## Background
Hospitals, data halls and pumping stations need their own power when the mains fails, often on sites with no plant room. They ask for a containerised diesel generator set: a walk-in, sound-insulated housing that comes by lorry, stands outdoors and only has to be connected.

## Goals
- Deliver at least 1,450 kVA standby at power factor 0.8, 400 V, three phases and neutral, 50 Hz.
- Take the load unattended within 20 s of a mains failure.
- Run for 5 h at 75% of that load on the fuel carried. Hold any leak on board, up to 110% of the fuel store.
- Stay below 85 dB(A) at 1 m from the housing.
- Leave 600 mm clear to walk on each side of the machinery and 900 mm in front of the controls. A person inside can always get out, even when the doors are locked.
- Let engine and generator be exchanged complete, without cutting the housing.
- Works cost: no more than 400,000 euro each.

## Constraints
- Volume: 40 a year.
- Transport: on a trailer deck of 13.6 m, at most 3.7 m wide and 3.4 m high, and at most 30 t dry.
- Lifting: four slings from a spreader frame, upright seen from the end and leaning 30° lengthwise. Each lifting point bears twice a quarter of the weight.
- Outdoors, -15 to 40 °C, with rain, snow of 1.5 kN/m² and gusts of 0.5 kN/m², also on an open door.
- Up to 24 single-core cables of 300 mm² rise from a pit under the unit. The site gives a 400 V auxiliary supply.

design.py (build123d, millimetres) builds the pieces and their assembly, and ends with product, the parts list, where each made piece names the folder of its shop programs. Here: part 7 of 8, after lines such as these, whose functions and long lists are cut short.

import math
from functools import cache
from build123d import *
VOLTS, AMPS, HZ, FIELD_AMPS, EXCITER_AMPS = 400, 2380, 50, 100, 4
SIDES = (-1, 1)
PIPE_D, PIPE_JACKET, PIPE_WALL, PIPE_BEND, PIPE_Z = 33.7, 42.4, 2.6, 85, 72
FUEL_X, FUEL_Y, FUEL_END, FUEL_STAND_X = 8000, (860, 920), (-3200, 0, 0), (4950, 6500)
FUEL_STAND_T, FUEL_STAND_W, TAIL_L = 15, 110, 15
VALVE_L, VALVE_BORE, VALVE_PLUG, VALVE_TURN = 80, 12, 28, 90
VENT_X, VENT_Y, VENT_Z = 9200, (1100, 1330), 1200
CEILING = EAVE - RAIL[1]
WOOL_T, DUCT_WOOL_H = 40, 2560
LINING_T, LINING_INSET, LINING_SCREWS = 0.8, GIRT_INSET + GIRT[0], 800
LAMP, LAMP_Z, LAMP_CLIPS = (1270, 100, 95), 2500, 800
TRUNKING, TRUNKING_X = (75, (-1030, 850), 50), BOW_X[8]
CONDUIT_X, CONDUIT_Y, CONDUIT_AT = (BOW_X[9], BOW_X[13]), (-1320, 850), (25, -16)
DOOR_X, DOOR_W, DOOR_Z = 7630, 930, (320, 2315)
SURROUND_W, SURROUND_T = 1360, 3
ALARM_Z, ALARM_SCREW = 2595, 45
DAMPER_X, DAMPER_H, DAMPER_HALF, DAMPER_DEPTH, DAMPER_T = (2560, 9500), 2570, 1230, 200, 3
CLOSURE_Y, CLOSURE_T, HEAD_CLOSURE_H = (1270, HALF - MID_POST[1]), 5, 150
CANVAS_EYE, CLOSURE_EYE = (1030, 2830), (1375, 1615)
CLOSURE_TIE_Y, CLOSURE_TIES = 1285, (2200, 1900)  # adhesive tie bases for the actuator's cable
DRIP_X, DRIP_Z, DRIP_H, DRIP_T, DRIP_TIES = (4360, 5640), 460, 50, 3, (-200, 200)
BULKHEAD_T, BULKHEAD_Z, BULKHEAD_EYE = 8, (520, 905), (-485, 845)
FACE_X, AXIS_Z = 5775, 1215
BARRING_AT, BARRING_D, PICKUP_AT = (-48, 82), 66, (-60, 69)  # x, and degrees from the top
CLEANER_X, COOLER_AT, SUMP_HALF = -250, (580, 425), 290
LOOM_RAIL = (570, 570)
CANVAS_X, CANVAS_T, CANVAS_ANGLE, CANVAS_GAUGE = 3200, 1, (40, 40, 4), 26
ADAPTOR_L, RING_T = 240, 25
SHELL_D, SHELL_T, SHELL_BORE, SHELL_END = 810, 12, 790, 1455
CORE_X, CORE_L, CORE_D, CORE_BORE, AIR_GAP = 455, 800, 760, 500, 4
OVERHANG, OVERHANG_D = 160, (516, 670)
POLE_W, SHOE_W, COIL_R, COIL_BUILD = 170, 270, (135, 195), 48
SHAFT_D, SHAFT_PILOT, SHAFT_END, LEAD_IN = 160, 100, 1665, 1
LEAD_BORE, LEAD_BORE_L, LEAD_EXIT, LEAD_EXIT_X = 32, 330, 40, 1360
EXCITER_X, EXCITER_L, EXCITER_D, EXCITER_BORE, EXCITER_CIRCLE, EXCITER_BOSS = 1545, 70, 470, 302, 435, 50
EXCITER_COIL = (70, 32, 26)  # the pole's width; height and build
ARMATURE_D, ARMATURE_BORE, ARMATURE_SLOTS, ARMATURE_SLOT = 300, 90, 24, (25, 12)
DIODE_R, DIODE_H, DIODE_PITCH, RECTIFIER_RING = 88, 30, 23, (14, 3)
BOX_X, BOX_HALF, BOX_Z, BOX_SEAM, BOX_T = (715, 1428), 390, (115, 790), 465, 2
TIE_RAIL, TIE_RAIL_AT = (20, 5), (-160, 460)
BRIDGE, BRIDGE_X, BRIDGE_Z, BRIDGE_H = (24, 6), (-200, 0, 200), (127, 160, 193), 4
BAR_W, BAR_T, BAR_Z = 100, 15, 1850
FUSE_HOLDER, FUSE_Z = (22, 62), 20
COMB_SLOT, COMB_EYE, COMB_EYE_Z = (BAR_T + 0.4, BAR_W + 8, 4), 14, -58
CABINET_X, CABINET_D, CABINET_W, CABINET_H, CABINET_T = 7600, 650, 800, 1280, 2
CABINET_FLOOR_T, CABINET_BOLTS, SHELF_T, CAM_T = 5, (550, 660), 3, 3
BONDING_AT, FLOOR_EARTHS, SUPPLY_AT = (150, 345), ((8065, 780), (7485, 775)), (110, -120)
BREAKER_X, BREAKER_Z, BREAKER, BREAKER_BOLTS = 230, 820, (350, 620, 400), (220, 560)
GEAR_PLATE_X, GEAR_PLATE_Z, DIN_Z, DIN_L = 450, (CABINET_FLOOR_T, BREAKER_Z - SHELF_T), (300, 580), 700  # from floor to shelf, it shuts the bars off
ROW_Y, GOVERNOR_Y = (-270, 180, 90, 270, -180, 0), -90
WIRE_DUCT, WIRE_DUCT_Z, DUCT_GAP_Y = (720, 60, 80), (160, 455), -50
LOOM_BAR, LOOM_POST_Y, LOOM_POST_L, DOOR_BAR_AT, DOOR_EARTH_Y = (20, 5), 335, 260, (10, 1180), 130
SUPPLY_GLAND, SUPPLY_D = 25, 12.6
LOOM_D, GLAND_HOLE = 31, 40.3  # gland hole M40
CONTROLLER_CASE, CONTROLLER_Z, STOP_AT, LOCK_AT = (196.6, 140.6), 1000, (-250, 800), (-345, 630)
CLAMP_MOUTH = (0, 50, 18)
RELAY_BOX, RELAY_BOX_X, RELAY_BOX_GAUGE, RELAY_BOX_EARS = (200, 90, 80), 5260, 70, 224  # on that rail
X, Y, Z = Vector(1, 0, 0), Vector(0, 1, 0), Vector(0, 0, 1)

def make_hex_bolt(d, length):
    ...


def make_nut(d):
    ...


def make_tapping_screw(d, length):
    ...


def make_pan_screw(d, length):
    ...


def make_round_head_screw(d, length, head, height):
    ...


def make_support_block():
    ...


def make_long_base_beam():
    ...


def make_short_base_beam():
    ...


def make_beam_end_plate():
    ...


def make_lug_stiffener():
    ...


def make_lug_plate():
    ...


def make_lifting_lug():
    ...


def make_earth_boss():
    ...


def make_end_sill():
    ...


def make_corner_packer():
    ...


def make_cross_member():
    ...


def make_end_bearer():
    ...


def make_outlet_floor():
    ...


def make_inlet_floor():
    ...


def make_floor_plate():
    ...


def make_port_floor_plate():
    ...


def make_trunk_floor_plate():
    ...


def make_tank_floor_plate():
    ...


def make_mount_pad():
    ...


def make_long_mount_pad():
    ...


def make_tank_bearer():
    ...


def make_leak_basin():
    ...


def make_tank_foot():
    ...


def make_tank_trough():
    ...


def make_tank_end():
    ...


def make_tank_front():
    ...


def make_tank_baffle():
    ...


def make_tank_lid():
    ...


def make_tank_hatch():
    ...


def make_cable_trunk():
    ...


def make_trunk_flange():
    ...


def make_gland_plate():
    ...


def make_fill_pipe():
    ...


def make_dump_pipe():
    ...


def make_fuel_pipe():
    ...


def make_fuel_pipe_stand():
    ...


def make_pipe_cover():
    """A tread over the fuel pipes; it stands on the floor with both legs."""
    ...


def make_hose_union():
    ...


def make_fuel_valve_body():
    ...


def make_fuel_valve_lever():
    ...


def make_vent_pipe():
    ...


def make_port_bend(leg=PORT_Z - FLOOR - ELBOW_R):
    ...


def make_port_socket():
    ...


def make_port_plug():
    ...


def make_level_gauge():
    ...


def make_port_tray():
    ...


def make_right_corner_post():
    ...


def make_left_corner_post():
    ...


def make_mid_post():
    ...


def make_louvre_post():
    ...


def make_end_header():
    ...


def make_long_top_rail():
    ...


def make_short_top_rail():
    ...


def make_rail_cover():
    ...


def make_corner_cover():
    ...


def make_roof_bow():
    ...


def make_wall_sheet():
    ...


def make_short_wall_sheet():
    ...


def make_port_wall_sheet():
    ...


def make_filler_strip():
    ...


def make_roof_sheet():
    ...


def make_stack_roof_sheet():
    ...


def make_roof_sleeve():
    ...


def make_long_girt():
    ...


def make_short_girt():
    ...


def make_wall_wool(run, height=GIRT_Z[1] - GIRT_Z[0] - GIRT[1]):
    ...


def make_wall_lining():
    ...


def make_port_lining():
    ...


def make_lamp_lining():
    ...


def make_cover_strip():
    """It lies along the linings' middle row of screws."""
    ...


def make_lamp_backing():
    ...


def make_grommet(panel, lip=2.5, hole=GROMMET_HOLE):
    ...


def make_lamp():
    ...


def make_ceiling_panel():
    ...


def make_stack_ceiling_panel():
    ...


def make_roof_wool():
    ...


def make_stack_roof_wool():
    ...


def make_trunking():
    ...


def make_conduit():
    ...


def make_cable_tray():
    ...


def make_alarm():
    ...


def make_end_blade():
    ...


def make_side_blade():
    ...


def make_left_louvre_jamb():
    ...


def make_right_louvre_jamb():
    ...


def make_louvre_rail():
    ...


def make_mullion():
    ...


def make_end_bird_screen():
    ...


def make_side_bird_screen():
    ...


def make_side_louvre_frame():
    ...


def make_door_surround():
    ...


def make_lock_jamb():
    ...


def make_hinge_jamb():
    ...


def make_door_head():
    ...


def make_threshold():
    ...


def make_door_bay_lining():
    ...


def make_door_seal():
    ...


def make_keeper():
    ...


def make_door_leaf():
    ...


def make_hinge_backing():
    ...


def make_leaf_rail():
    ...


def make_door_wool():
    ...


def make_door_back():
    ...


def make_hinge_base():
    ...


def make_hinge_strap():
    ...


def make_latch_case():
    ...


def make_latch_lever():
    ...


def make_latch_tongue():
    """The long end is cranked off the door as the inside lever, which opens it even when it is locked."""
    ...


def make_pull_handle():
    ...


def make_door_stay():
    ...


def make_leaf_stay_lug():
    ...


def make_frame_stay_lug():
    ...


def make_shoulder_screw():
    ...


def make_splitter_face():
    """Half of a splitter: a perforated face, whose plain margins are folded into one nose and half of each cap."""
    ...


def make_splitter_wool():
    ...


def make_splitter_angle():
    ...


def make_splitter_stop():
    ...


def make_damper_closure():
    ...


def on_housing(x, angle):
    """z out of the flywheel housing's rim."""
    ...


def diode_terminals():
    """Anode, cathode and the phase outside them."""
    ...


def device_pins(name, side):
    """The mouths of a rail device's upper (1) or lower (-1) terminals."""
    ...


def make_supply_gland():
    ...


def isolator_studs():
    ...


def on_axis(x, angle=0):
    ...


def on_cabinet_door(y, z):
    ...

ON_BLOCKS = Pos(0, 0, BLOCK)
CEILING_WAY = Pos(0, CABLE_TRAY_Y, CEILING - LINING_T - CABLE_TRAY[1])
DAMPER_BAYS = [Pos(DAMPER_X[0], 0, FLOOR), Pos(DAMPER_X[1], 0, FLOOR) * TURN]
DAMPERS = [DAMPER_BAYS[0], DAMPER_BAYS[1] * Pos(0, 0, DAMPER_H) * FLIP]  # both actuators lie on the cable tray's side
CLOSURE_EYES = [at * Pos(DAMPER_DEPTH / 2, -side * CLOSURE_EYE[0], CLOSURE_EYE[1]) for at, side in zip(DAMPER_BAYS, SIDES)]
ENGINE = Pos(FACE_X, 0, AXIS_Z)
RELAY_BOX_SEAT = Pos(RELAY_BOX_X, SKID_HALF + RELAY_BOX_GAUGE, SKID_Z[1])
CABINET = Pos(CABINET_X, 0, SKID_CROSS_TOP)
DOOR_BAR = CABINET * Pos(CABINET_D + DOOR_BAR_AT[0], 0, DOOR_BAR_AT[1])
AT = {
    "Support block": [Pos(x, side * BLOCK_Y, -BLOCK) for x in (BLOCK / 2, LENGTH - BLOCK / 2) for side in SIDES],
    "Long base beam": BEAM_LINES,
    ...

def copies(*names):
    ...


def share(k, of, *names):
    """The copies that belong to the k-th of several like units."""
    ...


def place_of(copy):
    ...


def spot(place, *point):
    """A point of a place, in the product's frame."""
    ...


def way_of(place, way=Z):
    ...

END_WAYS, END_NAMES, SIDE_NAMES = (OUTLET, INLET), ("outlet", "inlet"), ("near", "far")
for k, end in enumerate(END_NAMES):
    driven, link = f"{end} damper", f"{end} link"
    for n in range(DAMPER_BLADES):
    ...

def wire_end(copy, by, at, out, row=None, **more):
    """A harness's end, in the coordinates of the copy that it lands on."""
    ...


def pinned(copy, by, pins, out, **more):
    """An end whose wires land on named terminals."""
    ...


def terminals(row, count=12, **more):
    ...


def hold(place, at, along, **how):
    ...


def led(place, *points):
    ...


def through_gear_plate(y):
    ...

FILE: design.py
def loom(side, gland, eye, z, lengths):
    """Holds and runs from the terminal box's first tie through a gland and the gear plate's grommet."""
    panel, entry = f"Louvred panel-{SIDES.index(side) + 1}", AT["Conduit gland"][gland - 1]
    y = BOX_HALF + BOX_T + BRIDGE_H + LOOM_D / 2
    holds = {f"box {k + 1}": hold(ENGINE, (sum(BOX_X) / 2 + x, side * y, z), X, tie=panel) for k, x in enumerate(BRIDGE_X)}
    holds["gland"] = hold(entry, (0, 0, 10), -Z, by=f"Conduit gland-{gland}")
    pitch = BRIDGE_X[1] - BRIDGE_X[0] + 1
    return holds, ["box 1", pitch, "box 2", pitch, "box 3", lengths[0], spot(ENGINE, SHELL_END + 25, side * (y + 25), z + 50), "gland"], {"via": ["gland", lengths[1], spot(entry, 0, 0, -160), *through_gear_plate(eye), "cabinet"], "cover": "ties"}


def pin_to_pin(wires):
    return [[net, f"engine.{k + 1}", f"cabinet.{k + 1}", *wire] for k, (net, *wire) in enumerate(wires)]


def engine_loom():
    holds, outside, inside = loom(-1, 1, ROW_Y[0], BRIDGE_Z[0], (570, 635))
    y, z = -LOOM_RAIL[0] - 15, LOOM_RAIL[1] + 15
    holds |= {f"bank {k + 1}": hold(ENGINE, (x, y, z), X, tie="Oil coolers-1", after="Oil coolers-1") for k, x in enumerate((-1300, -820, -340))}
    down = led(ENGINE, (-100, y, z - 10), (0, -510, 400), (100, -475, 240), (300, -455, 195), (550, -435, 165))
    return {
        "name": "Engine loom", "after": "Box screw-20", "holds": holds,
        "ends": {"engine": wire_end("Oil coolers-1", "Deutsch 6", (-1570, -COOLER_AT[0] - 5, COOLER_AT[1] + 165), X, Y), "cabinet": terminals(1, 6)},
        "runs": [{"via": ["engine", 250, "bank 1"], "cover": "tape"}, {"via": ["bank 1", 481, "bank 2", 481, "bank 3", 1430, *down, *outside], "cover": "conduit 23"}, inside],
        "wires": pin_to_pin([("ACTUATOR+", "1.5 mm2 red", 6), ("ACTUATOR-", "1.5 mm2 black", 6),
                             ("OIL", "1 mm2 brown", 0.1), ("COOLANT", "1 mm2 blue", 0.1), ("LEVEL", "1 mm2 violet", 0.1), ("SENDERS", "1 mm2 black", 0.3)]),
    }


def pickup_loom():
    holds, outside, inside = loom(-1, 2, GOVERNOR_Y, BRIDGE_Z[1], (580, 730))
    seat = Plane(on_housing(*PICKUP_AT))
    holds["mouth"] = hold(ENGINE, (60, -440, 285), X)
    return {
        "name": "Pick-up loom", "after": "Box screw-20", "holds": holds,
        "ends": {"engine": wire_end("Crankcase-1", "lead", seat.offset(18).origin, seat.z_dir, X), "cabinet": pinned("Speed governor-1", "ferrule", device_pins("Speed governor", 1), Y)},
        "runs": [["engine", 195, "mouth"], {"via": ["mouth", 845, *led(ENGINE, (150, -430, 260), (300, -425, 222), (550, -415, 200)), *outside], "cover": "conduit 23"}, inside],
        "cables": [{"kind": "3x0.75 twisted screened cable", "d": 6.8, "from": "engine", "to": "cabinet",
                    "cores": [["SPEED+", "1", "C", "white", 0.1], ["SPEED-", "2", "D", "brown", 0.1], ["SCREEN", "3", "S", "green", 0]]}],
    }


def relay_box_end(at, out, row, pitch):
    return wire_end("Starter relay box-1", "screw", at, out, row, pitch=pitch)


def start_loom():
    holds, outside, inside = loom(1, 6, ROW_Y[1], BRIDGE_Z[2], (580, 685))
    holds["mouth"] = hold(RELAY_BOX_SEAT, (RELAY_BOX[0] / 2 + 70, 0, 50), X)
    return {
        "name": "Start loom", "after": "Box screw-20", "holds": holds,
        "ends": {"engine": relay_box_end((RELAY_BOX[0] / 2, 0, 50), X, Y, 7), "cabinet": terminals(2, 6)},
        "runs": [["engine", 71, "mouth"], {"via": ["mouth", 1505, *led(ENGINE, (-150, 680, -200), (100, 570, 90), (400, 470, 200)), *outside], "cover": "conduit 23"}, inside],
        "wires": pin_to_pin([("B+", "4 mm2 red", 10), ("B+", "4 mm2 red", 10), ("B-", "4 mm2 black", 10), ("B-", "4 mm2 black", 10), ("CRANK", "1.5 mm2 white", 2), ("CHARGE", "1 mm2 brown", 0.2)]),
    }


def starter_wiring():
    """Short sleeved leads between the relay box and each starter, and the charging alternator's three."""
    face, looms = -RELAY_BOX[1] / 2, []
    for k, x, length in ((1, 50, 190), (2, -10, 290)):
        starter = f"Starter-{k}"
        looms.append({
            "name": f"Solenoid leads {k}", "after": "Relay box screw-2",
            "ends": {"box": relay_box_end((x, face, 55), -Y, X, 11), "stud": wire_end(starter, "ring M12", (-266, 190, 0), (Y + Z * 2).normalized(), -X),
                     "coil": wire_end(starter, "screw", (-215, 190, 38), Z, X)},
            "runs": [{"via": ["box", length, end], "cover": "sleeve"} for end in ("stud", "coil")],
            "wires": [[f"STRING {3 - k}+", "stud.1", "box.1", "16 mm2 flex red", 20], ["SOLENOID", "box.2", "coil.1", "10 mm2 flex white", 8]],
        })
    return looms + [
        link("Relay box return", wire_end("Starter-1", "ring M12", (-436, 90, 0), (Y + Z * 2).normalized(), -X), relay_box_end((-75, face, 55), -Y, X, 11), 310, "B-", "16 mm2 flex black", 40, after="Relay box screw-2"),
        {
            "name": "Charging leads", "after": "Relay box screw-2",
            "ends": {"box": relay_box_end((-RELAY_BOX[0] / 2, 0, 40), -X, Y, 11), "alternator": wire_end("Charging alternator-1", "screw", (200, 0, 0), X, Y, pitch=11)},
            "holds": {f"rail {k}": hold(RELAY_BOX_SEAT, (x, 0, 9), -X, by="glue", on="Left skid rail-1") for k, x in ((1, -300), (2, -600))},
            "runs": [{"via": ["box", 210, "rail 1", 301, "rail 2", 800, *led(Pos(), (4430, 640, 950), (4400, 540, 1260)), "alternator"], "cover": "sleeve"}],
            "wires": [["CHARGING", "alternator.1", "box.1", "16 mm2 flex red", 40], ["B-", "alternator.2", "box.2", "16 mm2 flex black", 40], ["CHARGE", "alternator.3", "box.3", "1 mm2 brown", 0.2]],
        },
    ]


def heater_loom():
    holds, outside, inside = loom(1, 3, ROW_Y[3], BRIDGE_Z[1], (570, 635))
    holds["fork"] = hold(ENGINE, (-600, 580, -300), Vector(2, 0, 1).normalized())
    cores = (("H1", "brown", 4.3), ("H2", "black", 4.3), ("H3", "grey", 4.3), ("PE", "green-yellow"))
    return {
        "name": "Heater loom", "after": "Box screw-20", "holds": holds,
        "ends": {"cabinet": terminals(4, 8), **{f"heater {k}": wire_end(f"Jacket heater-{k}", "lead", (415, 110, 0), Y, X) for k in (1, 2)}},
        "runs": [*({"via": [f"heater {k}", length, "fork"], "cover": "sleeve"} for k, length in ((1, 380), (2, 465))),
                 {"via": ["fork", 1645, *led(ENGINE, (-250, 580, -110), (100, 530, 80), (400, 460, 160)), *outside], "cover": "conduit 23"}, inside],
        "wires": [[net, f"heater {k}.{n + 1}", f"cabinet.{4 * k + n - 3}", f"1.5 mm2 {colour} 600 V", *amps] for k in (1, 2) for n, (net, colour, *amps) in enumerate(cores)],
    }


def battery_cables(k, mouth, floor, rise, lengths):
    """One string's link, and its pair of leads to its starter."""
    def clamp(pole, battery):
        return wire_end(f"{pole} clamp-{2 * k + battery}", "screw", CLAMP_MOUTH, Y)

    starter, (out, up) = f"Starter-{2 - k}", ((21.5, -21), (-1.5, 21.5))[k]
    holds = {f"tray {n + 1}": hold(Pos(), (DRIP_X[1] + out, y, DRIP_Z + DRIP_H + up), Y, tie="Drip tray-1", after="Pump bolt-1") for n, y in enumerate(DRIP_TIES)}
    holds |= {"mouth": hold(Pos(), mouth, X), "fork": hold(place_of(starter), (-110, 285, 0), -X)}
    return [{
        "name": f"Battery link {k + 1}", "after": "Minus clamp-4", "ends": {"minus": clamp("Minus", 1), "plus": clamp("Plus", 2)},
        "runs": [["minus", 190, "plus"]], "wires": [[f"MID{k + 1}", "minus.1", "plus.1", "70 mm2 flex black", 20]],
    }, {
        "name": f"Battery leads {k + 1}", "after": "Minus clamp-4", "holds": holds,
        "ends": {"plus": clamp("Plus", 1), "minus": clamp("Minus", 2),
                 "solenoid": wire_end(starter, "ring M12", (-260, 190, 0), Y, -X), "isolator": wire_end("Isolator body-1", "ring M12", isolator_studs()[3 - k], X, -Z)},
        "runs": [["plus", lengths[0], *led(Pos(), *rise[0]), "mouth"], ["minus", lengths[1], *led(Pos(), *rise[1]), "mouth"],
                 {"via": ["mouth", lengths[2], *led(Pos(), *floor), "tray 1", DRIP_TIES[1] - DRIP_TIES[0] + 1, "tray 2", lengths[3], spot(place_of(starter), 70, 180, -30), "fork"], "cover": "conduit 32"},
                 ["fork", lengths[4], "solenoid"], ["fork", lengths[5], "isolator"]],
        "wires": [[f"STRING {k + 1}+", "plus.1", "solenoid.1", "70 mm2 flex red", 20], [f"STRING {k + 1}-", "minus.1", "isolator.1", "70 mm2 flex black", 20]],
    }, link(f"Starter return {k + 1}", wire_end("Isolator body-1", "ring M12", isolator_studs()[1 - k], (X - Y * SIDES[k]).normalized(), -Z), wire_end(starter, "ring M12", (-430, 90, 0), (Y - Z).normalized(), -X),
            465, "B-", "70 mm2 flex black", 20, after="Relay box screw-2")]

def room_loom():
    base, ceiling, (bore_x, bore_z) = Pos(), Pos(0, 0, CEILING - LINING_T), CONDUIT_AT
    bundles = {3500: 6.4, 4100: 6.4, 4800: 11.5, 5200: 14.3, 5700: 14.3, 6400: 14.3, 7100: 14.3, 7500: 14, 8200: 11.5, 8900: 11.5, 9200: 6.4}  # place of each tie, and what it holds
    holds = {f"tie {x}": hold(CEILING_WAY, (x, 0, -d / 2), X, tie="Cable tray-1") for x, d in bundles.items()}
    holds |= {"gland": hold(AT["Conduit gland"][3], (0, 0, 10), Z, by="Conduit gland-4"), "tee": hold(CEILING_WAY, (7300, 0, -170), Z),
              "canvas": hold(base, (CANVAS_X - CANVAS_T / 2, *CANVAS_EYE), X, by="Radiator canvas-1"), "vent": hold(AT["Vent pipe"][0], (-PIPE_D / 2 - 5, 0, 600), Z, tie="Vent pipe-1")}
    ends = {"cabinet": terminals(3, 14), **{end: wire_end(copy, "lead", (0, 0, 42), Z, X) for end, copy in (("gauge", "Level gauge-1"), ("leak", "Leak switch-1"))}}
    for k, (side, name, far_end) in enumerate(zip(SIDES, SIDE_NAMES, END_NAMES)):
        ends[f"{name} lamp"] = wire_end(f"Lamp-{k + 1}", "screw", (side * LAMP[0] / 2, 35, 0), X * side, Z, pitch=3.5)
        ends[f"{name} alarm"] = wire_end(f"Alarm-{k + 1}", "screw", (0, 0, 0), Y, X, pitch=3.5)
        ends[far_end] = wire_end(f"Actuator case-{k + 1}", "screw", (0, 36, 200), Z, X, pitch=3.5, after=share(k, 2, "Damper screw")[-1])
        holds |= {f"{far_end} tie {z}": hold(DAMPER_BAYS[k], (DAMPER_DEPTH / 2 + CLOSURE_T + 3.2, -side * CLOSURE_TIE_Y, z), -Z, by="glue", on=f"Actuator closure-{k + 1}") for z in CLOSURE_TIES}

    def along(*ties):
        return [f"tie {ties[0]}", *(item for a, b in zip(ties, ties[1:]) for item in (abs(b - a) + 2, f"tie {b}"))]

    def through_closure(k):
        """Down the closure's ties and through its grommet to the actuator."""
        first, last = (f"{END_NAMES[k]} tie {z}" for z in CLOSURE_TIES)
        pitch = CLOSURE_TIES[0] - CLOSURE_TIES[1] + 2
        down = led(DAMPERS[k], (30, 1350, DAMPER_H / 2)) if k else []
        return [first, pitch, last, (725, 1025)[k], *led(CLOSURE_EYES[k], (40, 0, 0), (-30, 0, 0)), *down, spot(DAMPERS[k], 0, 1320, DAMPER_H / 2 + 140), END_NAMES[k]]

    def cable(kind, d, to, *cores):
        return {"kind": kind, "d": d, "from": "cabinet", "to": to, "cores": [[net, str(pin), str(k + 1), *rest] for k, (net, pin, *rest) in enumerate(cores)]}

    across, (near, far) = CONDUIT_X[1] - bore_x, CONDUIT_Y
    return {
        "name": "Room loom", "after": copies("Canvas screw")[-1], "holds": holds, "ends": ends,
        "runs": [
            {"via": ["cabinet", 720, *through_gear_plate(ROW_Y[2])[::-1], "gland"], "cover": "ties"},
            {"via": ["gland", 1580, *led(base, (7420, 480, 1620), (7310, 950, 2100)), "tee"], "cover": "conduit 23"},
            *({"via": ["tee", 280, f"tie {x}"], "cover": "ties"} for x in (7100, 7500)),
            [*along(7100, 6400, 5700, 5200, 4800, 4100, 3500), 315, "canvas", 775, *through_closure(0)],
            [*along(7500, 8200, 8900, 9200), 585, spot(ceiling, 9320, 1130, -90), *through_closure(1)],
            ["tie 4800", 780, spot(base, 4500, 1250, 2680), "far lamp"],
            {"via": ["tie 5200", 3130, *led(ceiling, *((TRUNKING_X + 18, y, -35) for y in (far + 10, 0, TRUNKING[1][0] - 20)), (4900, -1300, -60), (4520, -1370, -280)), "near lamp"], "in": "Trunking-1"},
            ["tie 7500", 690, spot(base, DOOR_X, 1300, ALARM_Z + 10), spot(base, DOOR_X, 1390, ALARM_Z), "far alarm"],
            {"via": ["tie 7500", 2860, *led(ceiling, *((across, y, bore_z) for y in (far + 20, 0, near)), (across, near - 45, -70)), *led(base, (DOOR_X, -1330, ALARM_Z + 50), (DOOR_X, -1390, ALARM_Z)), "near alarm"], "in": "Conduit-2"},
            ["tie 8900", 2180, spot(base, VENT_X - 60, VENT_Y[0] - 20, 2600), "vent", 555, "gauge"], ["vent", 590, "leak"],
        ],
        "cables": [
            *(cable("4x0.75 cable", 6.4, name, ("OPEN", 1, "red", 0.4), ("B-", 2, "black", 0.4), ("SENSE", 3, "white", 0.1), (f"{name.upper()} OPENED", 4 + k, "grey", 0.1)) for k, name in enumerate(END_NAMES)),
            *(cable("2x0.5 cable", 4.8, f"{name} alarm", ("ALARM", 6, "red", 0.2), ("B-", 7 + k, "black", 0.2)) for k, name in enumerate(SIDE_NAMES)),
            cable("3x0.5 cable", 5.1, "gauge", ("FUEL LOW", 9, "red", 0.1), ("FUEL HIGH", 10, "white", 0.1), ("B-", 8, "black", 0.1)),
            cable("2x0.5 cable", 4.8, "leak", ("LEAK", 11, "red", 0.1), ("B-", 7, "black", 0.1)),
            *(cable("3x1.5 cable", 7.1, f"{name} lamp", ("PE", 12, "green-yellow"), ("N", 13, "blue", 0.2), ("LIGHT", 14, "brown", 0.2)) for name in SIDE_NAMES),
        ],
    }


def link(name, first, second, length, *wire, after, via=()):
    """One wire from end to end: its net, size and amps."""
    net, *rest = wire
    return {"name": name, "after": after, "ends": {"a": first, "b": second}, "runs": [["a", length, *via, "b"]], "wires": [[net, "a.1", "b.1", *rest]]}


def bond_lug(copy, out, stud=12, **more):
    """A compression lug of 240 mm2 to DIN 46235."""
    return wire_end(copy, f"ring M{stud}", (0, 0, 0), out, Z, mm2=240, **more)


def coil_links(coil, at, length, size, amps):
    """Joins the coils in series, each to its neighbour."""
    (x, y, z), coils = at, copies(coil)
    return [link(f"{coil} link {k + 1}", wire_end(a, "solder", (x, -y, z), -Y), wire_end(b, "solder", at, Y), length, f"{coil.upper()} {k + 1}", size, amps, after=b) for k, (a, b) in enumerate(zip(coils, coils[1:]))]


def rotor_leads():
    last, (anode, cathode, phase) = copies("Rectifier screw")[-1], map(Vector, diode_terminals())
    bundle, top, exit_side = 15.1, Z * RECTIFIER_RING[1], on_axis(0, -45)
    nose = CORE_L / 2 + COIL_BUILD + 6
    return [
        *(link(f"Armature lead {k + 1}", wire_end("Armature winding-1", "solder", Vector(EXCITER_L + 25, 0, ARMATURE_D / 2 - 8).rotate(Axis.X, 120 * k - 25), X, after="Armature winding-1"),
               wire_end(module, "ring M5", phase, Y, Z), 190, f"EXCITER {k + 1}", "16 mm2 silicone white", round(FIELD_AMPS * math.sqrt(2 / 3)), after=last) for k, module in enumerate(copies("Diode module"))),
        {
            "name": "Field leads", "after": last,
            "ends": {"minus": wire_end("Diode module-2", "ring M5", anode + top, -X, Z, mm2=25) | {"on": "Minus ring-1"},
                     "plus": wire_end("Diode module-3", "ring M5", cathode + top, (Y - X).normalized(), Z, mm2=25) | {"on": "Plus ring-1"},
                     **{end: wire_end(f"Field coil-{k}", "solder", (nose, y, 15), X, after="Field coil-4") for end, k, y in (("first", 1, 70), ("last", 4, -70))}},
            "holds": {"mouth": hold(exit_side, (SHAFT_END - 15, 0, (bundle - LEAD_BORE) / 2), -X, by="glue", on="Rotor shaft-1"),
                      "exit": hold(exit_side, (LEAD_EXIT_X - (LEAD_EXIT - bundle) / 2, 0, 62), Z, by="glue", on="Rotor shaft-1", after="Field coil-4")},
            "runs": [["minus", 78, "mouth"], ["plus", 124, "mouth"], ["mouth", 355, spot(exit_side, LEAD_EXIT_X + 50, 0, -6), "exit"], ["exit", 135, "first"], ["exit", 135, "last"]],
            "wires": [["FIELD+", "plus.1", "first.1", "25 mm2 silicone red", FIELD_AMPS], ["FIELD-", "minus.1", "last.1", "25 mm2 silicone black", FIELD_AMPS]],
        },
    ]


def on_tie_rail(side, bundles, **more):
    """Ties over (1) or under (-1) the terminal box's rail: their places, and what each holds."""
    y, z = TIE_RAIL_AT
    return {f"rail {k + 1}": hold(ENGINE, (x, y, z - TIE_RAIL[1] / 2 + side * (TIE_RAIL[1] + d) / 2), X, tie="Tie rail-1", **more) for k, (x, d) in enumerate(bundles.items())}


def bar_tap(k):
    """The terminal of the k-th riser's fuse or link."""
    return wire_end(copies("Sensing fuse", "Neutral tap")[k], "screw", (0, 0, FUSE_HOLDER[1]), Z, X)


def regulator_loom():
    gap, lead = on_axis(0, 22.5), Z.rotate(Axis.X, 30)
    return {
        "name": "Regulator loom", "after": copies("Transformer screw")[-1],
        "ends": {**{end: {"board": "Regulator board-1", "ref": ref} for end, ref in (("supply", "J1"), ("field", "J2"), ("sensing", "J3"))}, **{phase: bar_tap(k) for k, phase in enumerate("UVW")},
                 "winding": wire_end("Stator winding-1", "lead", X * (CORE_L + 75) + lead * OVERHANG_D[1] / 2, lead, X),
                 **{f"coil {k}": wire_end(f"Exciter coil-{k}", "solder", (-44, y, EXCITER_COIL[1]), Z, after=f"Exciter coil-{k}") for k, y in ((8, -40), (1, 40))}},
        "holds": {**on_tie_rail(1, {860: 10, 1020: 10, 1180: 10}), "shield": hold(on_axis(SHELL_END, 15), (-3.1, 0, 308), -Z, tie="End shield-1", after="End shield-1"),
                  "fork": hold(gap, (1515, 0, 265), (X - Z).normalized())},
        "runs": [*([end, length, "rail 1"] for end, length in (("supply", 275), ("field", 305), ("sensing", 215))), ["rail 1", 161, "rail 2", 161, "rail 3"],
                 *({"via": ["rail 3", length, end], "cover": "sleeve"} for end, length in (("U", 250), ("V", 245), ("W", 375), ("winding", 275))),
                 ["rail 3", 365, *led(ENGINE, (1300, -125, 450), (1390, -105, 375)), "shield", 110, spot(ENGINE, SHELL_END + RING_T / 2, -108, 262), "fork"], ["fork", 95, "coil 8"], ["fork", 95, "coil 1"]],
        "wires": [*([f"Z{k}", f"winding.{k}", f"supply.{k}", "1.5 mm2 silicone white", EXCITER_AMPS] for k in (1, 2)),
                  ["F+", "field.1", "coil 1.1", "1.5 mm2 silicone red", EXCITER_AMPS], ["F-", "field.2", "coil 8.1", "1.5 mm2 silicone black", EXCITER_AMPS],
                  *([phase, f"{phase}.1", f"sensing.{k + 1}", f"1.5 mm2 {PHASE_COLOURS[k]} 600 V", 0.1] for k, phase in enumerate("UVW"))],
    }


def metering_loom():
    holds, outside, inside = loom(-1, 5, ROW_Y[4], BRIDGE_Z[2], (600, 745))
    holds = {name: {**how, "after": "Box screw-20"} for name, how in holds.items()}
    eye, outlet = BAR_Z - AXIS_Z + COMB_EYE_Z, AT["Conduit gland"][6]
    holds |= on_tie_rail(-1, {880: 13, 1040: 10, 1200: 10}) | {"outlet": hold(outlet, (0, 0, 10), Z, by="Conduit gland-7"), "fork": hold(ENGINE, (BOX_X[1] + 10, 0, eye), X)}
    wires = [*((f"{phase}1", f"volts.{3 - k}", f"1.5 mm2 {PHASE_COLOURS[k]} 600 V", 0.1) for k, phase in enumerate("UVW")), ("STAR", "star.1", "1.5 mm2 blue 600 V", 0.1),
             *((f"CT{k} S{n}", f"CT{k}.{n}", f"1.5 mm2 {colour}", 5) for k in (1, 2, 3) for n, colour in ((1, "red"), (2, "black"))), ("TRIM", "trim.1", "1 mm2 white", 0.1), ("GND", "trim.2", "1 mm2 grey", 1),
             ("FLASH", "trim.3", "1 mm2 violet", 1)]
    return {
        "name": "Metering loom", "after": copies("Transformer screw")[-1], "holds": holds,
        "ends": {"volts": {"board": "Regulator board-1", "ref": "J4"}, "trim": {"board": "Regulator board-1", "ref": "J5"}, "star": bar_tap(3), "cabinet": terminals(5, len(wires), after="Box screw-20"),
                 **{f"CT{k}": wire_end(f"Current transformer-{k}", "lead", (-58, -40, 0), -Z, Y) for k in (1, 2, 3)}},
        "runs": [["CT1", 215, spot(ENGINE, 1465, -75, eye - 8), "fork"], ["CT2", 175, "fork"], ["CT3", 145, spot(ENGINE, 1465, 75, eye - 8), "fork"],
                 {"via": ["fork", 380, spot(ENGINE, 1380, 0, eye), spot(ENGINE, 1275, -30, 490), "rail 3"], "cover": "sleeve"}, ["star", 550, spot(ENGINE, 1250, 50, 480), "rail 3"],
                 ["rail 3", 161, "rail 2", 161, "rail 1"], ["volts", 275, "rail 1"], ["trim", 290, "rail 1"], {"via": ["rail 1", 260, "outlet"], "cover": "ties"},
                 {"via": ["outlet", 515, *led(ENGINE, (590, -350, 325), (680, -425, 255)), *outside], "cover": "conduit 23"}, inside],
        "wires": [[net, start, f"cabinet.{k + 1}", *wire] for k, (net, start, *wire) in enumerate(wires)],
    }


# The cabinet's devices by their tags, and its circuits: net, wire, amps, and the terminals that each chain of wires joins
TAGS = {"Q1": "Supply isolator-1", "F1": "Heater breaker-1", "F2": "Auxiliary breaker-1", "F3": "Auxiliary breaker-2", "F4": "Auxiliary breaker-3", "G1": "Battery charger-1", "K1": "Stop relay-1",
        "K2": "Interface relay-1", "K3": "Interface relay-2", "K4": "Heater contactor-1", "N1": "Speed governor-1", "PE": "Earth terminals-1", **{f"X{k}": f"Terminal row-{k}" for k in range(1, 7)}}
PHASE_COLOURS, SIGNAL, CONTROL, BOND = ("brown", "black", "grey"), "1 mm2 flex blue", "1.5 mm2 flex blue", "240 mm2 flex green-yellow"
CIRCUITS = [
    # auxiliary supply, heaters, charger and lamps
    *(circuit for k, colour in enumerate(PHASE_COLOURS, 1) for circuit in (
        (f"SITE L{k}", f"4 mm2 {colour} 600 V", 12, f"cores.{k} Q1.{2 * k - 1}"),
        (f"L{k}", f"4 mm2 {colour} 600 V", 8.7, f"Q1.{2 * k} F1.{2 * k - 1}"),
        (f"FUSED L{k}", f"1.5 mm2 {colour} 600 V", 8.7, f"F1.{2 * k} K4.{2 * k - 1}"),
        (f"H{k}", f"1.5 mm2 {colour} 600 V", 4.3, f"X4.{k} K4.{2 * k} X4.{k + 4}"))),
    ("SITE N", "4 mm2 blue 600 V", 3, "cores.4 Q1.7"),
    ("L1", "4 mm2 brown 600 V", 2.4, "Q1.2 F3.1"),
    ("L2", "4 mm2 black 600 V", 0.4, "Q1.4 F4.1"),
    ("N", "1.5 mm2 blue 600 V", 2.4, "G1.N Q1.8 X3.13"),
    ("CHARGER", "1.5 mm2 brown 600 V", 2.4, "F3.2 G1.L"),
    ("LIGHT", "1.5 mm2 brown 600 V", 0.4, "F4.2 X3.14"),
    ("PE", "4 mm2 flex green-yellow", 0, "cores.5 PE.1", "PE.2 frame.1", "PE.3 door.1"),
    ("PE", "1.5 mm2 green-yellow", 0, "PE.4 G1.PE", "PE.5 X3.12", "PE.6 X4.4", "PE.7 X4.8"),
    # 24 V
    ("B+", "4 mm2 red", 9, "G1.P1 X2.1", "G1.P2 X2.2", "G1.P3 F2.1"),
    ("B-", "4 mm2 black", 9, "G1.M1 X2.3", "G1.M2 X2.4", "G1.M3 X6.5"),
    ("24V", "4 mm2 red", 9, "F2.2 X6.1"),
    ("24V", CONTROL, 6, "X6.2 control.1"),
    ("24V", CONTROL, 2, "X6.3 K1.A1", "X6.3 K1.23", "X6.4 K3.11", "X6.4 breaker.1"),
    ("B-", CONTROL, 6, "X6.6 N1.E"),
    ("B-", SIGNAL, 1, "X6.7 control.2", "X6.8 K3.A2 K2.A2 K1.A2", "X6.9 K4.A2", "X6.10 breaker.2", "X6.11 X3.2", "X3.7 X6.12 X3.8"),
    # the stop button drops the governor, the crank relay's feed and the air breaker's undervoltage release; the controller sees it and stays shut down until it is reset
    *((f"STOP {pin}", SIGNAL, 0.1, f"K1.{pin} stop.{k}") for k, pin in enumerate(("S11", "S12", "S21", "S22"), 1)),
    ("RUN", CONTROL, 6, "control.3 K1.13"),
    ("GOVERNOR", CONTROL, 6, "K1.14 N1.F"),
    ("ACTUATOR+", CONTROL, 6, "N1.A X1.1"),
    ("ACTUATOR-", CONTROL, 6, "N1.B X1.2"),
    ("HOLD", CONTROL, 2, "breaker.3 K1.24 K2.11 control.4"),
    ("CRANK", CONTROL, 2, "K2.14 X2.5"),
    ("OPEN", SIGNAL, 0.8, "K3.14 X3.1"),
    # the controller's outputs, inputs and metering
    *((net, SIGNAL, 0.4, f"control.{k} {pin}") for k, (net, pin) in enumerate({
        "START": "K2.A1", "DAMPERS": "K3.A1", "HEAT": "K4.A1", "ALARM": "X3.6", "CLOSE": "breaker.4", "TRIP": "breaker.5", "CLOSED": "breaker.6", "CHARGE": "X2.6",
        "SPEED": "N1.T", "OIL": "X1.3", "COOLANT": "X1.4", "LEVEL": "X1.5", "SENDERS": "X1.6", "SENSE": "X3.3", "OUTLET OPENED": "X3.4", "INLET OPENED": "X3.5",
        "FUEL LOW": "X3.9", "FUEL HIGH": "X3.10", "LEAK": "X3.11"}.items(), 5)),
    *((net, "1.5 mm2 flex orange 600 V", 0.1, f"metering.{k} X5.{k}") for k, net in enumerate(("U1", "V1", "W1", "STAR"), 1)),
    *((net, "1.5 mm2 flex grey", 5, f"metering.{k} X5.{k}") for k, net in enumerate((f"CT{k} S{n}" for k in (1, 2, 3) for n in (1, 2)), 5)),
    *((net, SIGNAL, 0.1, f"metering.{k} X5.{k}") for k, net in enumerate(("TRIM", "GND"), 11)),
    # field flashing; it returns by the regulator's ground
    ("FLASH", SIGNAL, 1, "control.24 X5.13"),
    ("GND>B-", SIGNAL, 1, "X5.12 X6.13"),
]


def cabinet_wiring():
    """Each device's wires drop into the nearest duct; one trunk joins the ducts, and another rises along the hinge to the door."""
    def terminal(name):
        tag, pin = name.split(".")
        if tag not in TAGS:
            return name
        side = -1 if pin in device_pins(TAGS[tag].rpartition("-")[0], -1) else 1
        used.setdefault((tag, side), {})[pin] = device_pins(TAGS[tag].rpartition("-")[0], side)[pin]
        return f"{tag} {'upper' if side > 0 else 'lower'}.{pin}"

    used, forks, depth, trunk, riser = {}, ({}, {}), GEAR_PLATE_X + WIRE_DUCT[2] / 2, DUCT_GAP_Y, 280
    wires = [[net, terminal(a), terminal(b), size, amps] for net, size, amps, *chains in CIRCUITS for chain in map(str.split, chains) for a, b in zip(chain, chain[1:])]

    def beside(y):
        return 40 * round(y / 40 - math.copysign(1, y))

    def fork(duct, y):
        return forks[duct].setdefault(beside(y), f"duct {duct + 1} at {beside(y)}")

    ends, runs, (gland, entry), late = {}, [], AT["Supply gland"], copies("Gland plate bolt")[-1]
    for (tag, side), pins in used.items():
        name, (_, y, z) = f"{tag} {'upper' if side > 0 else 'lower'}", place_of(TAGS[tag]).position - CABINET.position
        ends[name] = pinned(TAGS[tag], "ferrule", pins, Y * side, after=TAGS[tag])
        duct = int(side > 0 or z > WIRE_DUCT_Z[1])
        drop = abs(ends[name]["at"][2] - spot(CABINET, 0, 0, WIRE_DUCT_Z[duct])[2])
        runs.append([name, round(drop + 0.5 * abs(beside(y) - y)), fork(duct, y)])
    ends |= {
        "site": {"by": "open", "at": spot(gland, 0, 0, -150), "out": way_of(gland), "after": late},
        "cores": {"by": "strip", **hold(entry, (0, 0, -35), -Z)},
        "frame": wire_end("Bonding bolt-1", "ring M12", (0, 0, 0), -Y, Z, after="Bonding nut-1"),
        "door": wire_end("Door earth bolt-1", "ring M6", (0, 0, 0), -Y, Z),
        "breaker": wire_end("Air breaker-1", "ferrule", (BREAKER[0] - 30, 230, 60), X, Y, pitch=5),
        "stop": wire_end("Stop button body-1", "ferrule", (0, 11, -30), Y, Z, pitch=4),
        **{strip: wire_end("Controller-1", "ferrule", (0, CONTROLLER_CASE[1] / 2, z), Y, X, pitch=5) for strip, z in (("control", -31), ("metering", -19))},
    }
    post, bar = AT["Loom post"][0], DOOR_BAR * Pos(-LOOM_BAR[1], 0, 0)
    holds = {"gland": hold(gland, (0, 0, 15), Z, by="Supply gland-1", after=late), "entry": hold(entry, (0, 0, 15), -Z, by="Supply gland-2"),
             "post": hold(post, (LOOM_BAR[1] + 11, 0, 30 - LOOM_POST_L), Z, tie="Loom post-1"),
             **{f"door {k + 1}": hold(bar, (-d / 2, y, 0), -Y, tie="Door loom bar-1") for k, (y, d) in enumerate(((220, 25), (80, 25), (-60, 6), (-200, 6)))},
             "door 5": hold(on_cabinet_door(STOP_AT[0], CONTROLLER_Z), (0, 0, -CABINET_T - 3.2), -Y, by="tape", on="Cabinet door-1")}
    runs += [
        ["site", 166, "gland", 390, "entry", 50, "cores", 140, fork(0, SUPPLY_AT[1])], ["frame", 215, spot(CABINET, depth, riser + 20, 110), fork(0, riser)],
        {"via": [fork(0, trunk), 350, *led(CABINET, *((depth, trunk, DIN_Z[0] + side * 90) for side in SIDES)), fork(1, trunk)], "cover": "ties"},
        {"via": [fork(1, riser), 330, spot(CABINET, depth + 20, WIRE_DUCT[0] / 2 + 20, WIRE_DUCT_Z[1]), "post"], "cover": "ties"}, {"via": ["post", 370, "breaker"], "cover": "ties"},
        {"via": ["post", 730, "door 1"], "cover": "spiral"}, ["door 1", 110, "door"], ["door 1", 142, "door 2", 141, "door 3", 141, "door 4"], ["door 2", 150, "control"], ["door 2", 150, "metering"],
        {"via": ["door 4", 215, "door 5", 195, "stop"], "cover": "ties"},
    ]
    for duct, z in enumerate(WIRE_DUCT_Z):
        places = sorted(forks[duct])
        holds |= {name: hold(CABINET, (depth, y, z), Y) for y, name in forks[duct].items()}
        runs += [{"via": [forks[duct][a], b - a, forks[duct][b]], "in": f"Wire duct-{duct + 1}"} for a, b in zip(places, places[1:])]
    cores = [*((f"SITE L{k}", colour, 12) for k, colour in enumerate(PHASE_COLOURS, 1)), ("SITE N", "blue", 3), ("PE", "green-yellow")]
    return {"name": "Cabinet wiring", "after": "Cabinet bolt-4", "ends": ends, "holds": holds, "runs": runs, "wires": wires,
            "cables": [{"kind": "5x4 cable", "d": SUPPLY_D, "from": "site", "to": "cores", "cores": [[net, str(k), str(k), *rest] for k, (net, *rest) in enumerate(cores, 1)]}]}


def union(k):
    return f"Hose union-{k}", (3, 0, TAIL_L), Z


def hose(name, first, second, length, *points):
    return {
        "name": name, "after": copies("Mount bolt")[-1], "ends": {"a": wire_end(first[0], "fitting", *first[1:]), "b": wire_end(second[0], "fitting", *second[1:])},
        "runs": [["a", length, *led(Pos(), *points), "b"]], "cables": [{"kind": "NBR hose DN 12", "d": 20, "from": "a", "to": "b"}],
    }


HARNESSES = [
    hose("Fuel feed hose", ("Fuel valve body-1", (-VALVE_L / 2, 0, 4), -X), ("Fuel filter-1", (-40, 130, 5), Y), 1250, (4540, FUEL_Y[0] - 20, 750)),
    hose("Fuel return hose", union(1), ("Fuel filter-1", (40, 130, 5), Y), 1290, (4620, FUEL_Y[1] - 20, 750)),
    hose("Oil suction hose", ("Drain pump-1", (0, -45, -60), -Z), ("Sump-1", (-1250, -SUMP_HALF, -620), -Y), 1190, (4130, -790, 830), (4060, -640, 900), *((DRIP_X[0] + x, *BULKHEAD_EYE) for x in (-60, 40))),
    *coil_links("Field coil", (CORE_L / 2 - 10, POLE_W / 2 + COIL_BUILD, 42), 69, "25 mm2 silicone white", FIELD_AMPS), *rotor_leads(),
    *coil_links("Exciter coil", (25, EXCITER_COIL[0] / 2 + EXCITER_COIL[2], 26), 28, "1.5 mm2 silicone white", EXCITER_AMPS), regulator_loom(), metering_loom(),
    engine_loom(), pickup_loom(), start_loom(), *starter_wiring(), heater_loom(), room_loom(), cabinet_wiring(),
    link("Star point bond", bond_lug("Lap bolt-7", X, 16) | {"out": [-1, 0, 0]}, bond_lug("Star point bolt-1", X), 530, "PE", BOND, after="Transformer screw-3"),
    link("Frame bond", bond_lug("Frame earth bolt-1", Y), bond_lug("Earth bolt-6", -Y, after="Earth bolt-6"), 1170, "PE", BOND, after="Mount bolt-8", via=led(Pos(), (7300, 440, 600), (7450, 520, 360))),
    link("Earth bond", wire_end("Bonding bolt-1", "ring M12", (0, 0, -CABINET_FLOOR_T), -X, -Z, mm2=240, after="Bonding nut-1"), bond_lug("Earth bolt-5", -Y, after="Earth bolt-5"), 825, "PE", BOND,
         after="Mount bolt-8", via=led(Pos(), (7895, 400, 570), (8025, 540, 350))),
    *battery_cables(0, (5250, -778, 400), [(5450, -720, 330), (5620, -480, 370)], ([(4530, -830, 603), (4800, -775, 540)], [(4965, -830, 600), (5080, -780, 500)]), (885, 475, 865, 565, 205, 650)),
    *battery_cables(1, (5450, -1140, 322), [(5720, -950, 322), (5735, -560, 340), (5710, -390, 490)], ([(5050, -1100, 580), (5180, -1150, 420)], [(5460, -1100, 580), (5340, -1125, 430)]), (615, 470, 1240, 645, 205, 665)),
]

if __name__ == "__main__":
    assembly = Compound(children=[
        *[ON_BLOCKS * at * make_support_block() for at in AT["Support block"]],  # Support block
        *[ON_BLOCKS * at * make_long_base_beam() for at in AT["Long base beam"]],  # Long base beam
        *[ON_BLOCKS * at * make_short_base_beam() for at in AT["Short base beam"]],  # Short base beam
        *[ON_BLOCKS * at * make_beam_end_plate() for at in AT["Beam end plate"]],  # Beam end plate
        *[ON_BLOCKS * at * make_lug_stiffener() for at in AT["Lug stiffener"]],  # Lug stiffener
        *[ON_BLOCKS * at * make_lug_plate() for at in AT["Lug plate"]],  # Lug plate
        *[ON_BLOCKS * at * make_lifting_lug() for at in AT["Lifting lug"]],  # Lifting lug
        *[ON_BLOCKS * at * make_earth_boss() for at in AT["Earth boss"]],  # Earth boss
        *[ON_BLOCKS * at * make_hex_bolt(12, 16) for at in AT["Earth bolt"]],  # Earth bolt
        *[ON_BLOCKS * at * make_end_sill() for at in AT["End sill"]],  # End sill
        *[ON_BLOCKS * at * make_corner_packer() for at in AT["Corner packer"]],  # Corner packer
        *[ON_BLOCKS * at * make_cross_member() for at in AT["Cross member"]],  # Cross member
        *[ON_BLOCKS * at * make_end_bearer() for at in AT["End bearer"]],  # End bearer
        *[ON_BLOCKS * at * make_outlet_floor() for at in AT["Outlet floor"]],  # Outlet floor
        *[ON_BLOCKS * at * make_inlet_floor() for at in AT["Inlet floor"]],  # Inlet floor
        *[ON_BLOCKS * at * make_floor_plate() for at in AT["Floor plate"]],  # Floor plate
        *[ON_BLOCKS * at * make_port_floor_plate() for at in AT["Port floor plate"]],  # Port floor plate
        *[ON_BLOCKS * at * make_trunk_floor_plate() for at in AT["Trunk floor plate"]],  # Trunk floor plate
        *[ON_BLOCKS * at * make_tank_floor_plate() for at in AT["Tank floor plate"]],  # Tank floor plate
        *[ON_BLOCKS * at * make_mount_pad() for at in AT["Mount pad"]],  # Mount pad
        *[ON_BLOCKS * at * make_long_mount_pad() for at in AT["Long mount pad"]],  # Long mount pad
        *[ON_BLOCKS * at * make_tank_bearer() for at in AT["Tank bearer"]],  # Tank bearer
        *[ON_BLOCKS * at * make_leak_basin() for at in AT["Leak basin"]],  # Leak basin
        *[ON_BLOCKS * at * make_tank_foot() for at in AT["Tank foot"]],  # Tank foot
        *[ON_BLOCKS * at * make_tank_trough() for at in AT["Tank trough"]],  # Tank trough
        *[ON_BLOCKS * at * make_tank_front() for at in AT["Tank front"]],  # Tank front
        *[ON_BLOCKS * at * make_tank_end() for at in AT["Tank end"]],  # Tank end
        *[ON_BLOCKS * at * make_tank_baffle() for at in AT["Tank baffle"]],  # Tank baffle
        *[ON_BLOCKS * at * make_tank_lid() for at in AT["Tank lid"]],  # Tank lid
        *[ON_BLOCKS * at * make_tank_hatch() for at in AT["Tank hatch"]],  # Tank hatch
        *[ON_BLOCKS * at * make_cable_trunk() for at in AT["Cable trunk"]],  # Cable trunk
        *[ON_BLOCKS * at * make_trunk_flange() for at in AT["Trunk flange"]],  # Trunk flange
        *[ON_BLOCKS * at * make_gland_plate() for at in AT["Gland plate"]],  # Gland plate
        *[ON_BLOCKS * at * make_hex_bolt(8, 12) for at in AT["Gland plate bolt"]],  # Gland plate bolt
        *[ON_BLOCKS * at * make_supply_gland() for at in AT["Supply gland"]],  # Supply gland
        *[ON_BLOCKS * at * make_fill_pipe() for at in AT["Fill pipe"]],  # Fill pipe
        *[ON_BLOCKS * at * make_dump_pipe() for at in AT["Dump pipe"]],  # Dump pipe
        *[ON_BLOCKS * at * make_port_bend(0) for at in AT["Dump elbow"]],  # Dump elbow
        *[ON_BLOCKS * at * make_fuel_pipe() for at in AT["Fuel pipe"]],  # Fuel pipe
        *[ON_BLOCKS * at * make_hose_union() for at in AT["Hose union"]],  # Hose union
        *[ON_BLOCKS * at * make_fuel_valve_body() for at in AT["Fuel valve body"]],  # Fuel valve body
        *[ON_BLOCKS * at * make_fuel_valve_lever() for at in AT["Fuel valve lever"]],  # Fuel valve lever
        *[ON_BLOCKS * at * make_fuel_pipe_stand() for at in AT["Fuel pipe stand"]],  # Fuel pipe stand
        *[ON_BLOCKS * at * make_pipe_cover() for at in AT["Pipe cover"]],  # Pipe cover
        *[ON_BLOCKS * at * make_pan_screw(6, 16) for at in AT["Pipe cover screw"]],  # Pipe cover screw
        *[ON_BLOCKS * at * make_vent_pipe() for at in AT["Vent pipe"]],  # Vent pipe
        *[ON_BLOCKS * at * make_port_bend() for at in AT["Port bend"]],  # Port bend
        *[ON_BLOCKS * at * make_port_socket() for at in AT["Port socket"]],  # Port socket
        *[ON_BLOCKS * at * make_port_plug() for at in AT["Port plug"]],  # Port plug
        *[ON_BLOCKS * at * make_level_gauge() for at in AT["Level gauge"]],  # Level gauge
        *[ON_BLOCKS * at * make_level_gauge() for at in AT["Leak switch"]],  # Leak switch
        *[ON_BLOCKS * at * make_port_tray() for at in AT["Port tray"]],  # Port tray
        *[ON_BLOCKS * at * make_right_corner_post() for at in AT["Right corner post"]],  # Right corner post
        *[ON_BLOCKS * at * make_left_corner_post() for at in AT["Left corner post"]],  # Left corner post
        *[ON_BLOCKS * at * make_mid_post() for at in AT["Mid post"]],  # Mid post
        *[ON_BLOCKS * at * make_louvre_post() for at in AT["Louvre post"]],  # Louvre post
        *[ON_BLOCKS * at * make_end_header() for at in AT["End header"]],  # End header
        *[ON_BLOCKS * at * make_long_top_rail() for at in AT["Long top rail"]],  # Long top rail
        *[ON_BLOCKS * at * make_short_top_rail() for at in AT["Short top rail"]],  # Short top rail
        *[ON_BLOCKS * at * make_rail_cover() for at in AT["Rail cover"]],  # Rail cover
        *[ON_BLOCKS * at * make_corner_cover() for at in AT["Corner cover"]],  # Corner cover
        *[ON_BLOCKS * at * make_roof_bow() for at in AT["Roof bow"]],  # Roof bow
        *[ON_BLOCKS * at * make_wall_sheet() for at in AT["Wall sheet"]],  # Wall sheet
        *[ON_BLOCKS * at * make_port_wall_sheet() for at in AT["Port wall sheet"]],  # Port wall sheet
        *[ON_BLOCKS * at * make_short_wall_sheet() for at in AT["Short wall sheet"]],  # Short wall sheet
        *[ON_BLOCKS * at * make_filler_strip() for at in AT["Filler strip"]],  # Filler strip
        *[ON_BLOCKS * at * make_roof_sheet() for at in AT["Roof sheet"]],  # Roof sheet
        *[ON_BLOCKS * at * make_stack_roof_sheet() for at in AT["Stack roof sheet"]],  # Stack roof sheet
        *[ON_BLOCKS * at * make_roof_sleeve() for at in AT["Roof sleeve"]],  # Roof sleeve
        *[ON_BLOCKS * at * make_long_girt() for at in AT["Long girt"]],  # Long girt
        *[ON_BLOCKS * at * make_short_girt() for at in AT["Short girt"]],  # Short girt
        *[ON_BLOCKS * at * make_wall_wool(1) for at in AT["Long wall wool"]],  # Long wall wool
        *[ON_BLOCKS * at * make_wall_wool(2) for at in AT["Short wall wool"]],  # Short wall wool
        *[ON_BLOCKS * at * make_wall_wool(0, DUCT_WOOL_H) for at in AT["Duct wool"]],  # Duct wool
        *[ON_BLOCKS * at * make_wall_lining() for at in AT["Wall lining"]],  # Wall lining
        *[ON_BLOCKS * at * make_port_lining() for at in AT["Port lining"]],  # Port lining
        *[ON_BLOCKS * at * make_lamp_lining() for at in AT["Lamp lining"]],  # Lamp lining
        *[ON_BLOCKS * at * make_lamp_backing() for at in AT["Lamp backing"]],  # Lamp backing
        *[ON_BLOCKS * at * make_cover_strip() for at in AT["Cover strip"]],  # Cover strip
        *[ON_BLOCKS * at * make_tapping_screw(4.8, 13) for at in AT["Lining screw"]],  # Lining screw
        *[ON_BLOCKS * at * make_roof_wool() for at in AT["Roof wool"]],  # Roof wool
        *[ON_BLOCKS * at * make_stack_roof_wool() for at in AT["Stack roof wool"]],  # Stack roof wool
        *[ON_BLOCKS * at * make_ceiling_panel() for at in AT["Ceiling panel"]],  # Ceiling panel
        *[ON_BLOCKS * at * make_stack_ceiling_panel() for at in AT["Stack ceiling panel"]],  # Stack ceiling panel
        *[ON_BLOCKS * at * make_pan_screw(5, 10) for at in AT["Ceiling screw"]],  # Ceiling screw
        *[ON_BLOCKS * at * make_lamp() for at in AT["Lamp"]],  # Lamp
        *[ON_BLOCKS * at * make_pan_screw(5, 10) for at in AT["Lamp screw"]],  # Lamp screw
        *[ON_BLOCKS * at * make_trunking() for at in AT["Trunking"]],  # Trunking
        *[ON_BLOCKS * at * make_conduit() for at in AT["Conduit"]],  # Conduit
        *[ON_BLOCKS * at * make_cable_tray() for at in AT["Cable tray"]],  # Cable tray
        *[ON_BLOCKS * at * make_pan_screw(6, 20) for at in AT["Cable tray screw"]],  # Cable tray screw
        *[ON_BLOCKS * at * make_pan_screw(6, 16) for at in AT["Trunking screw"]],  # Trunking screw
        *[ON_BLOCKS * at * make_alarm() for at in AT["Alarm"]],  # Alarm
        *[ON_BLOCKS * at * make_pan_screw(5, 16) for at in AT["Alarm screw"]],  # Alarm screw
        *[ON_BLOCKS * at * make_left_louvre_jamb() for at in AT["Left louvre jamb"]],  # Left louvre jamb
        *[ON_BLOCKS * at * make_right_louvre_jamb() for at in AT["Right louvre jamb"]],  # Right louvre jamb
        *[ON_BLOCKS * at * make_louvre_rail() for at in AT["Louvre rail"]],  # Louvre rail
        *[ON_BLOCKS * at * make_mullion() for at in AT["Mullion"]],  # Mullion
        *[ON_BLOCKS * at * make_end_blade() for at in AT["End blade"]],  # End blade
        *[ON_BLOCKS * at * make_end_bird_screen() for at in AT["End bird screen"]],  # End bird screen
        *[ON_BLOCKS * at * make_hex_bolt(8, 16) for at in AT["Louvre bolt"]],  # Louvre bolt
        *[ON_BLOCKS * at * make_side_louvre_frame() for at in AT["Side louvre frame"]],  # Side louvre frame
        *[ON_BLOCKS * at * make_side_blade() for at in AT["Side blade"]],  # Side blade
        *[ON_BLOCKS * at * make_side_bird_screen() for at in AT["Side bird screen"]],  # Side bird screen
        *[ON_BLOCKS * at * make_door_surround() for at in AT["Door surround"]],  # Door surround
        *[ON_BLOCKS * at * make_hinge_jamb() for at in AT["Hinge jamb"]],  # Hinge jamb
        *[ON_BLOCKS * at * make_lock_jamb() for at in AT["Lock jamb"]],  # Lock jamb
        *[ON_BLOCKS * at * make_door_head() for at in AT["Door head"]],  # Door head
        *[ON_BLOCKS * at * make_threshold() for at in AT["Threshold"]],  # Threshold
        *[ON_BLOCKS * at * make_door_bay_lining() for at in AT["Door bay lining"]],  # Door bay lining

        *[ON_BLOCKS * at * make_grommet(SURROUND_T) for at in AT["Alarm grommet"]],  # Alarm grommet
        *[ON_BLOCKS * at * make_door_seal() for at in AT["Door seal"]],  # Door seal
        *[ON_BLOCKS * at * make_keeper() for at in AT["Keeper"]],  # Keeper
        *[ON_BLOCKS * at * make_door_leaf() for at in AT["Door leaf"]],  # Door leaf
        *[ON_BLOCKS * at * make_hinge_backing() for at in AT["Hinge backing"]],  # Hinge backing
        *[ON_BLOCKS * at * make_leaf_rail() for at in AT["Leaf rail"]],  # Leaf rail
        *[ON_BLOCKS * at * make_door_wool() for at in AT["Door wool"]],  # Door wool
        *[ON_BLOCKS * at * make_door_back() for at in AT["Door back"]],  # Door back
        *[ON_BLOCKS * at * make_hinge_base() for at in AT["Hinge base"]],  # Hinge base
        *[ON_BLOCKS * at * make_hinge_strap() for at in AT["Hinge strap"]],  # Hinge strap
        *[ON_BLOCKS * at * make_hex_bolt(8, 20) for at in AT["Strap bolt"]],  # Strap bolt
        *[ON_BLOCKS * at * make_hex_bolt(8, 16) for at in AT["Jamb bolt"]],  # Jamb bolt
        *[ON_BLOCKS * at * make_latch_case() for at in AT["Latch case"]],  # Latch case
        *[ON_BLOCKS * at * make_latch_lever() for at in AT["Latch lever"]],  # Latch lever
        *[ON_BLOCKS * at * make_hex_bolt(6, 60) for at in AT["Latch bolt"]],  # Latch bolt
        *[ON_BLOCKS * at * make_latch_tongue() for at in AT["Latch tongue"]],  # Latch tongue
        *[ON_BLOCKS * at * make_nut(12) for at in AT["Tongue nut"]],  # Tongue nut
        *[ON_BLOCKS * at * make_pull_handle() for at in AT["Pull handle"]],  # Pull handle
        *[ON_BLOCKS * at * make_round_head_screw(6, 55, 10.5, 3.3) for at in AT["Pull screw"]],  # Pull screw
        *[ON_BLOCKS * at * make_door_stay() for at in AT["Door stay"]],  # Door stay
        *[ON_BLOCKS * at * make_leaf_stay_lug() for at in AT["Leaf stay lug"]],  # Leaf stay lug
        *[ON_BLOCKS * at * make_frame_stay_lug() for at in AT["Frame stay lug"]],  # Frame stay lug
        *[ON_BLOCKS * at * make_shoulder_screw() for at in AT["Stay pivot"]],  # Stay pivot
        *[ON_BLOCKS * at * make_shoulder_screw() for at in AT["Stay pin"]],  # Stay pin
        *[ON_BLOCKS * at * make_splitter_face() for at in AT["Splitter face"]],  # Splitter face
        *[ON_BLOCKS * at * make_splitter_wool() for at in AT["Splitter wool"]],  # Splitter wool
        *[ON_BLOCKS * at * make_splitter_angle() for at in AT["Splitter angle"]],  # Splitter angle
        *[ON_BLOCKS * at * make_splitter_stop() for at in AT["Splitter stop"]],  # Splitter stop
        *[ON_BLOCKS * at * make_hex_bolt(6, 12) for at in AT["Angle screw"]],  # Angle screw
        *[ON_BLOCKS * at * make_tapping_screw(6.3, 19) for at in AT["Splitter screw"]],  # Splitter screw
        *[ON_BLOCKS * at * make_damper_closure() for at in AT["Damper closure"]],  # Damper closure
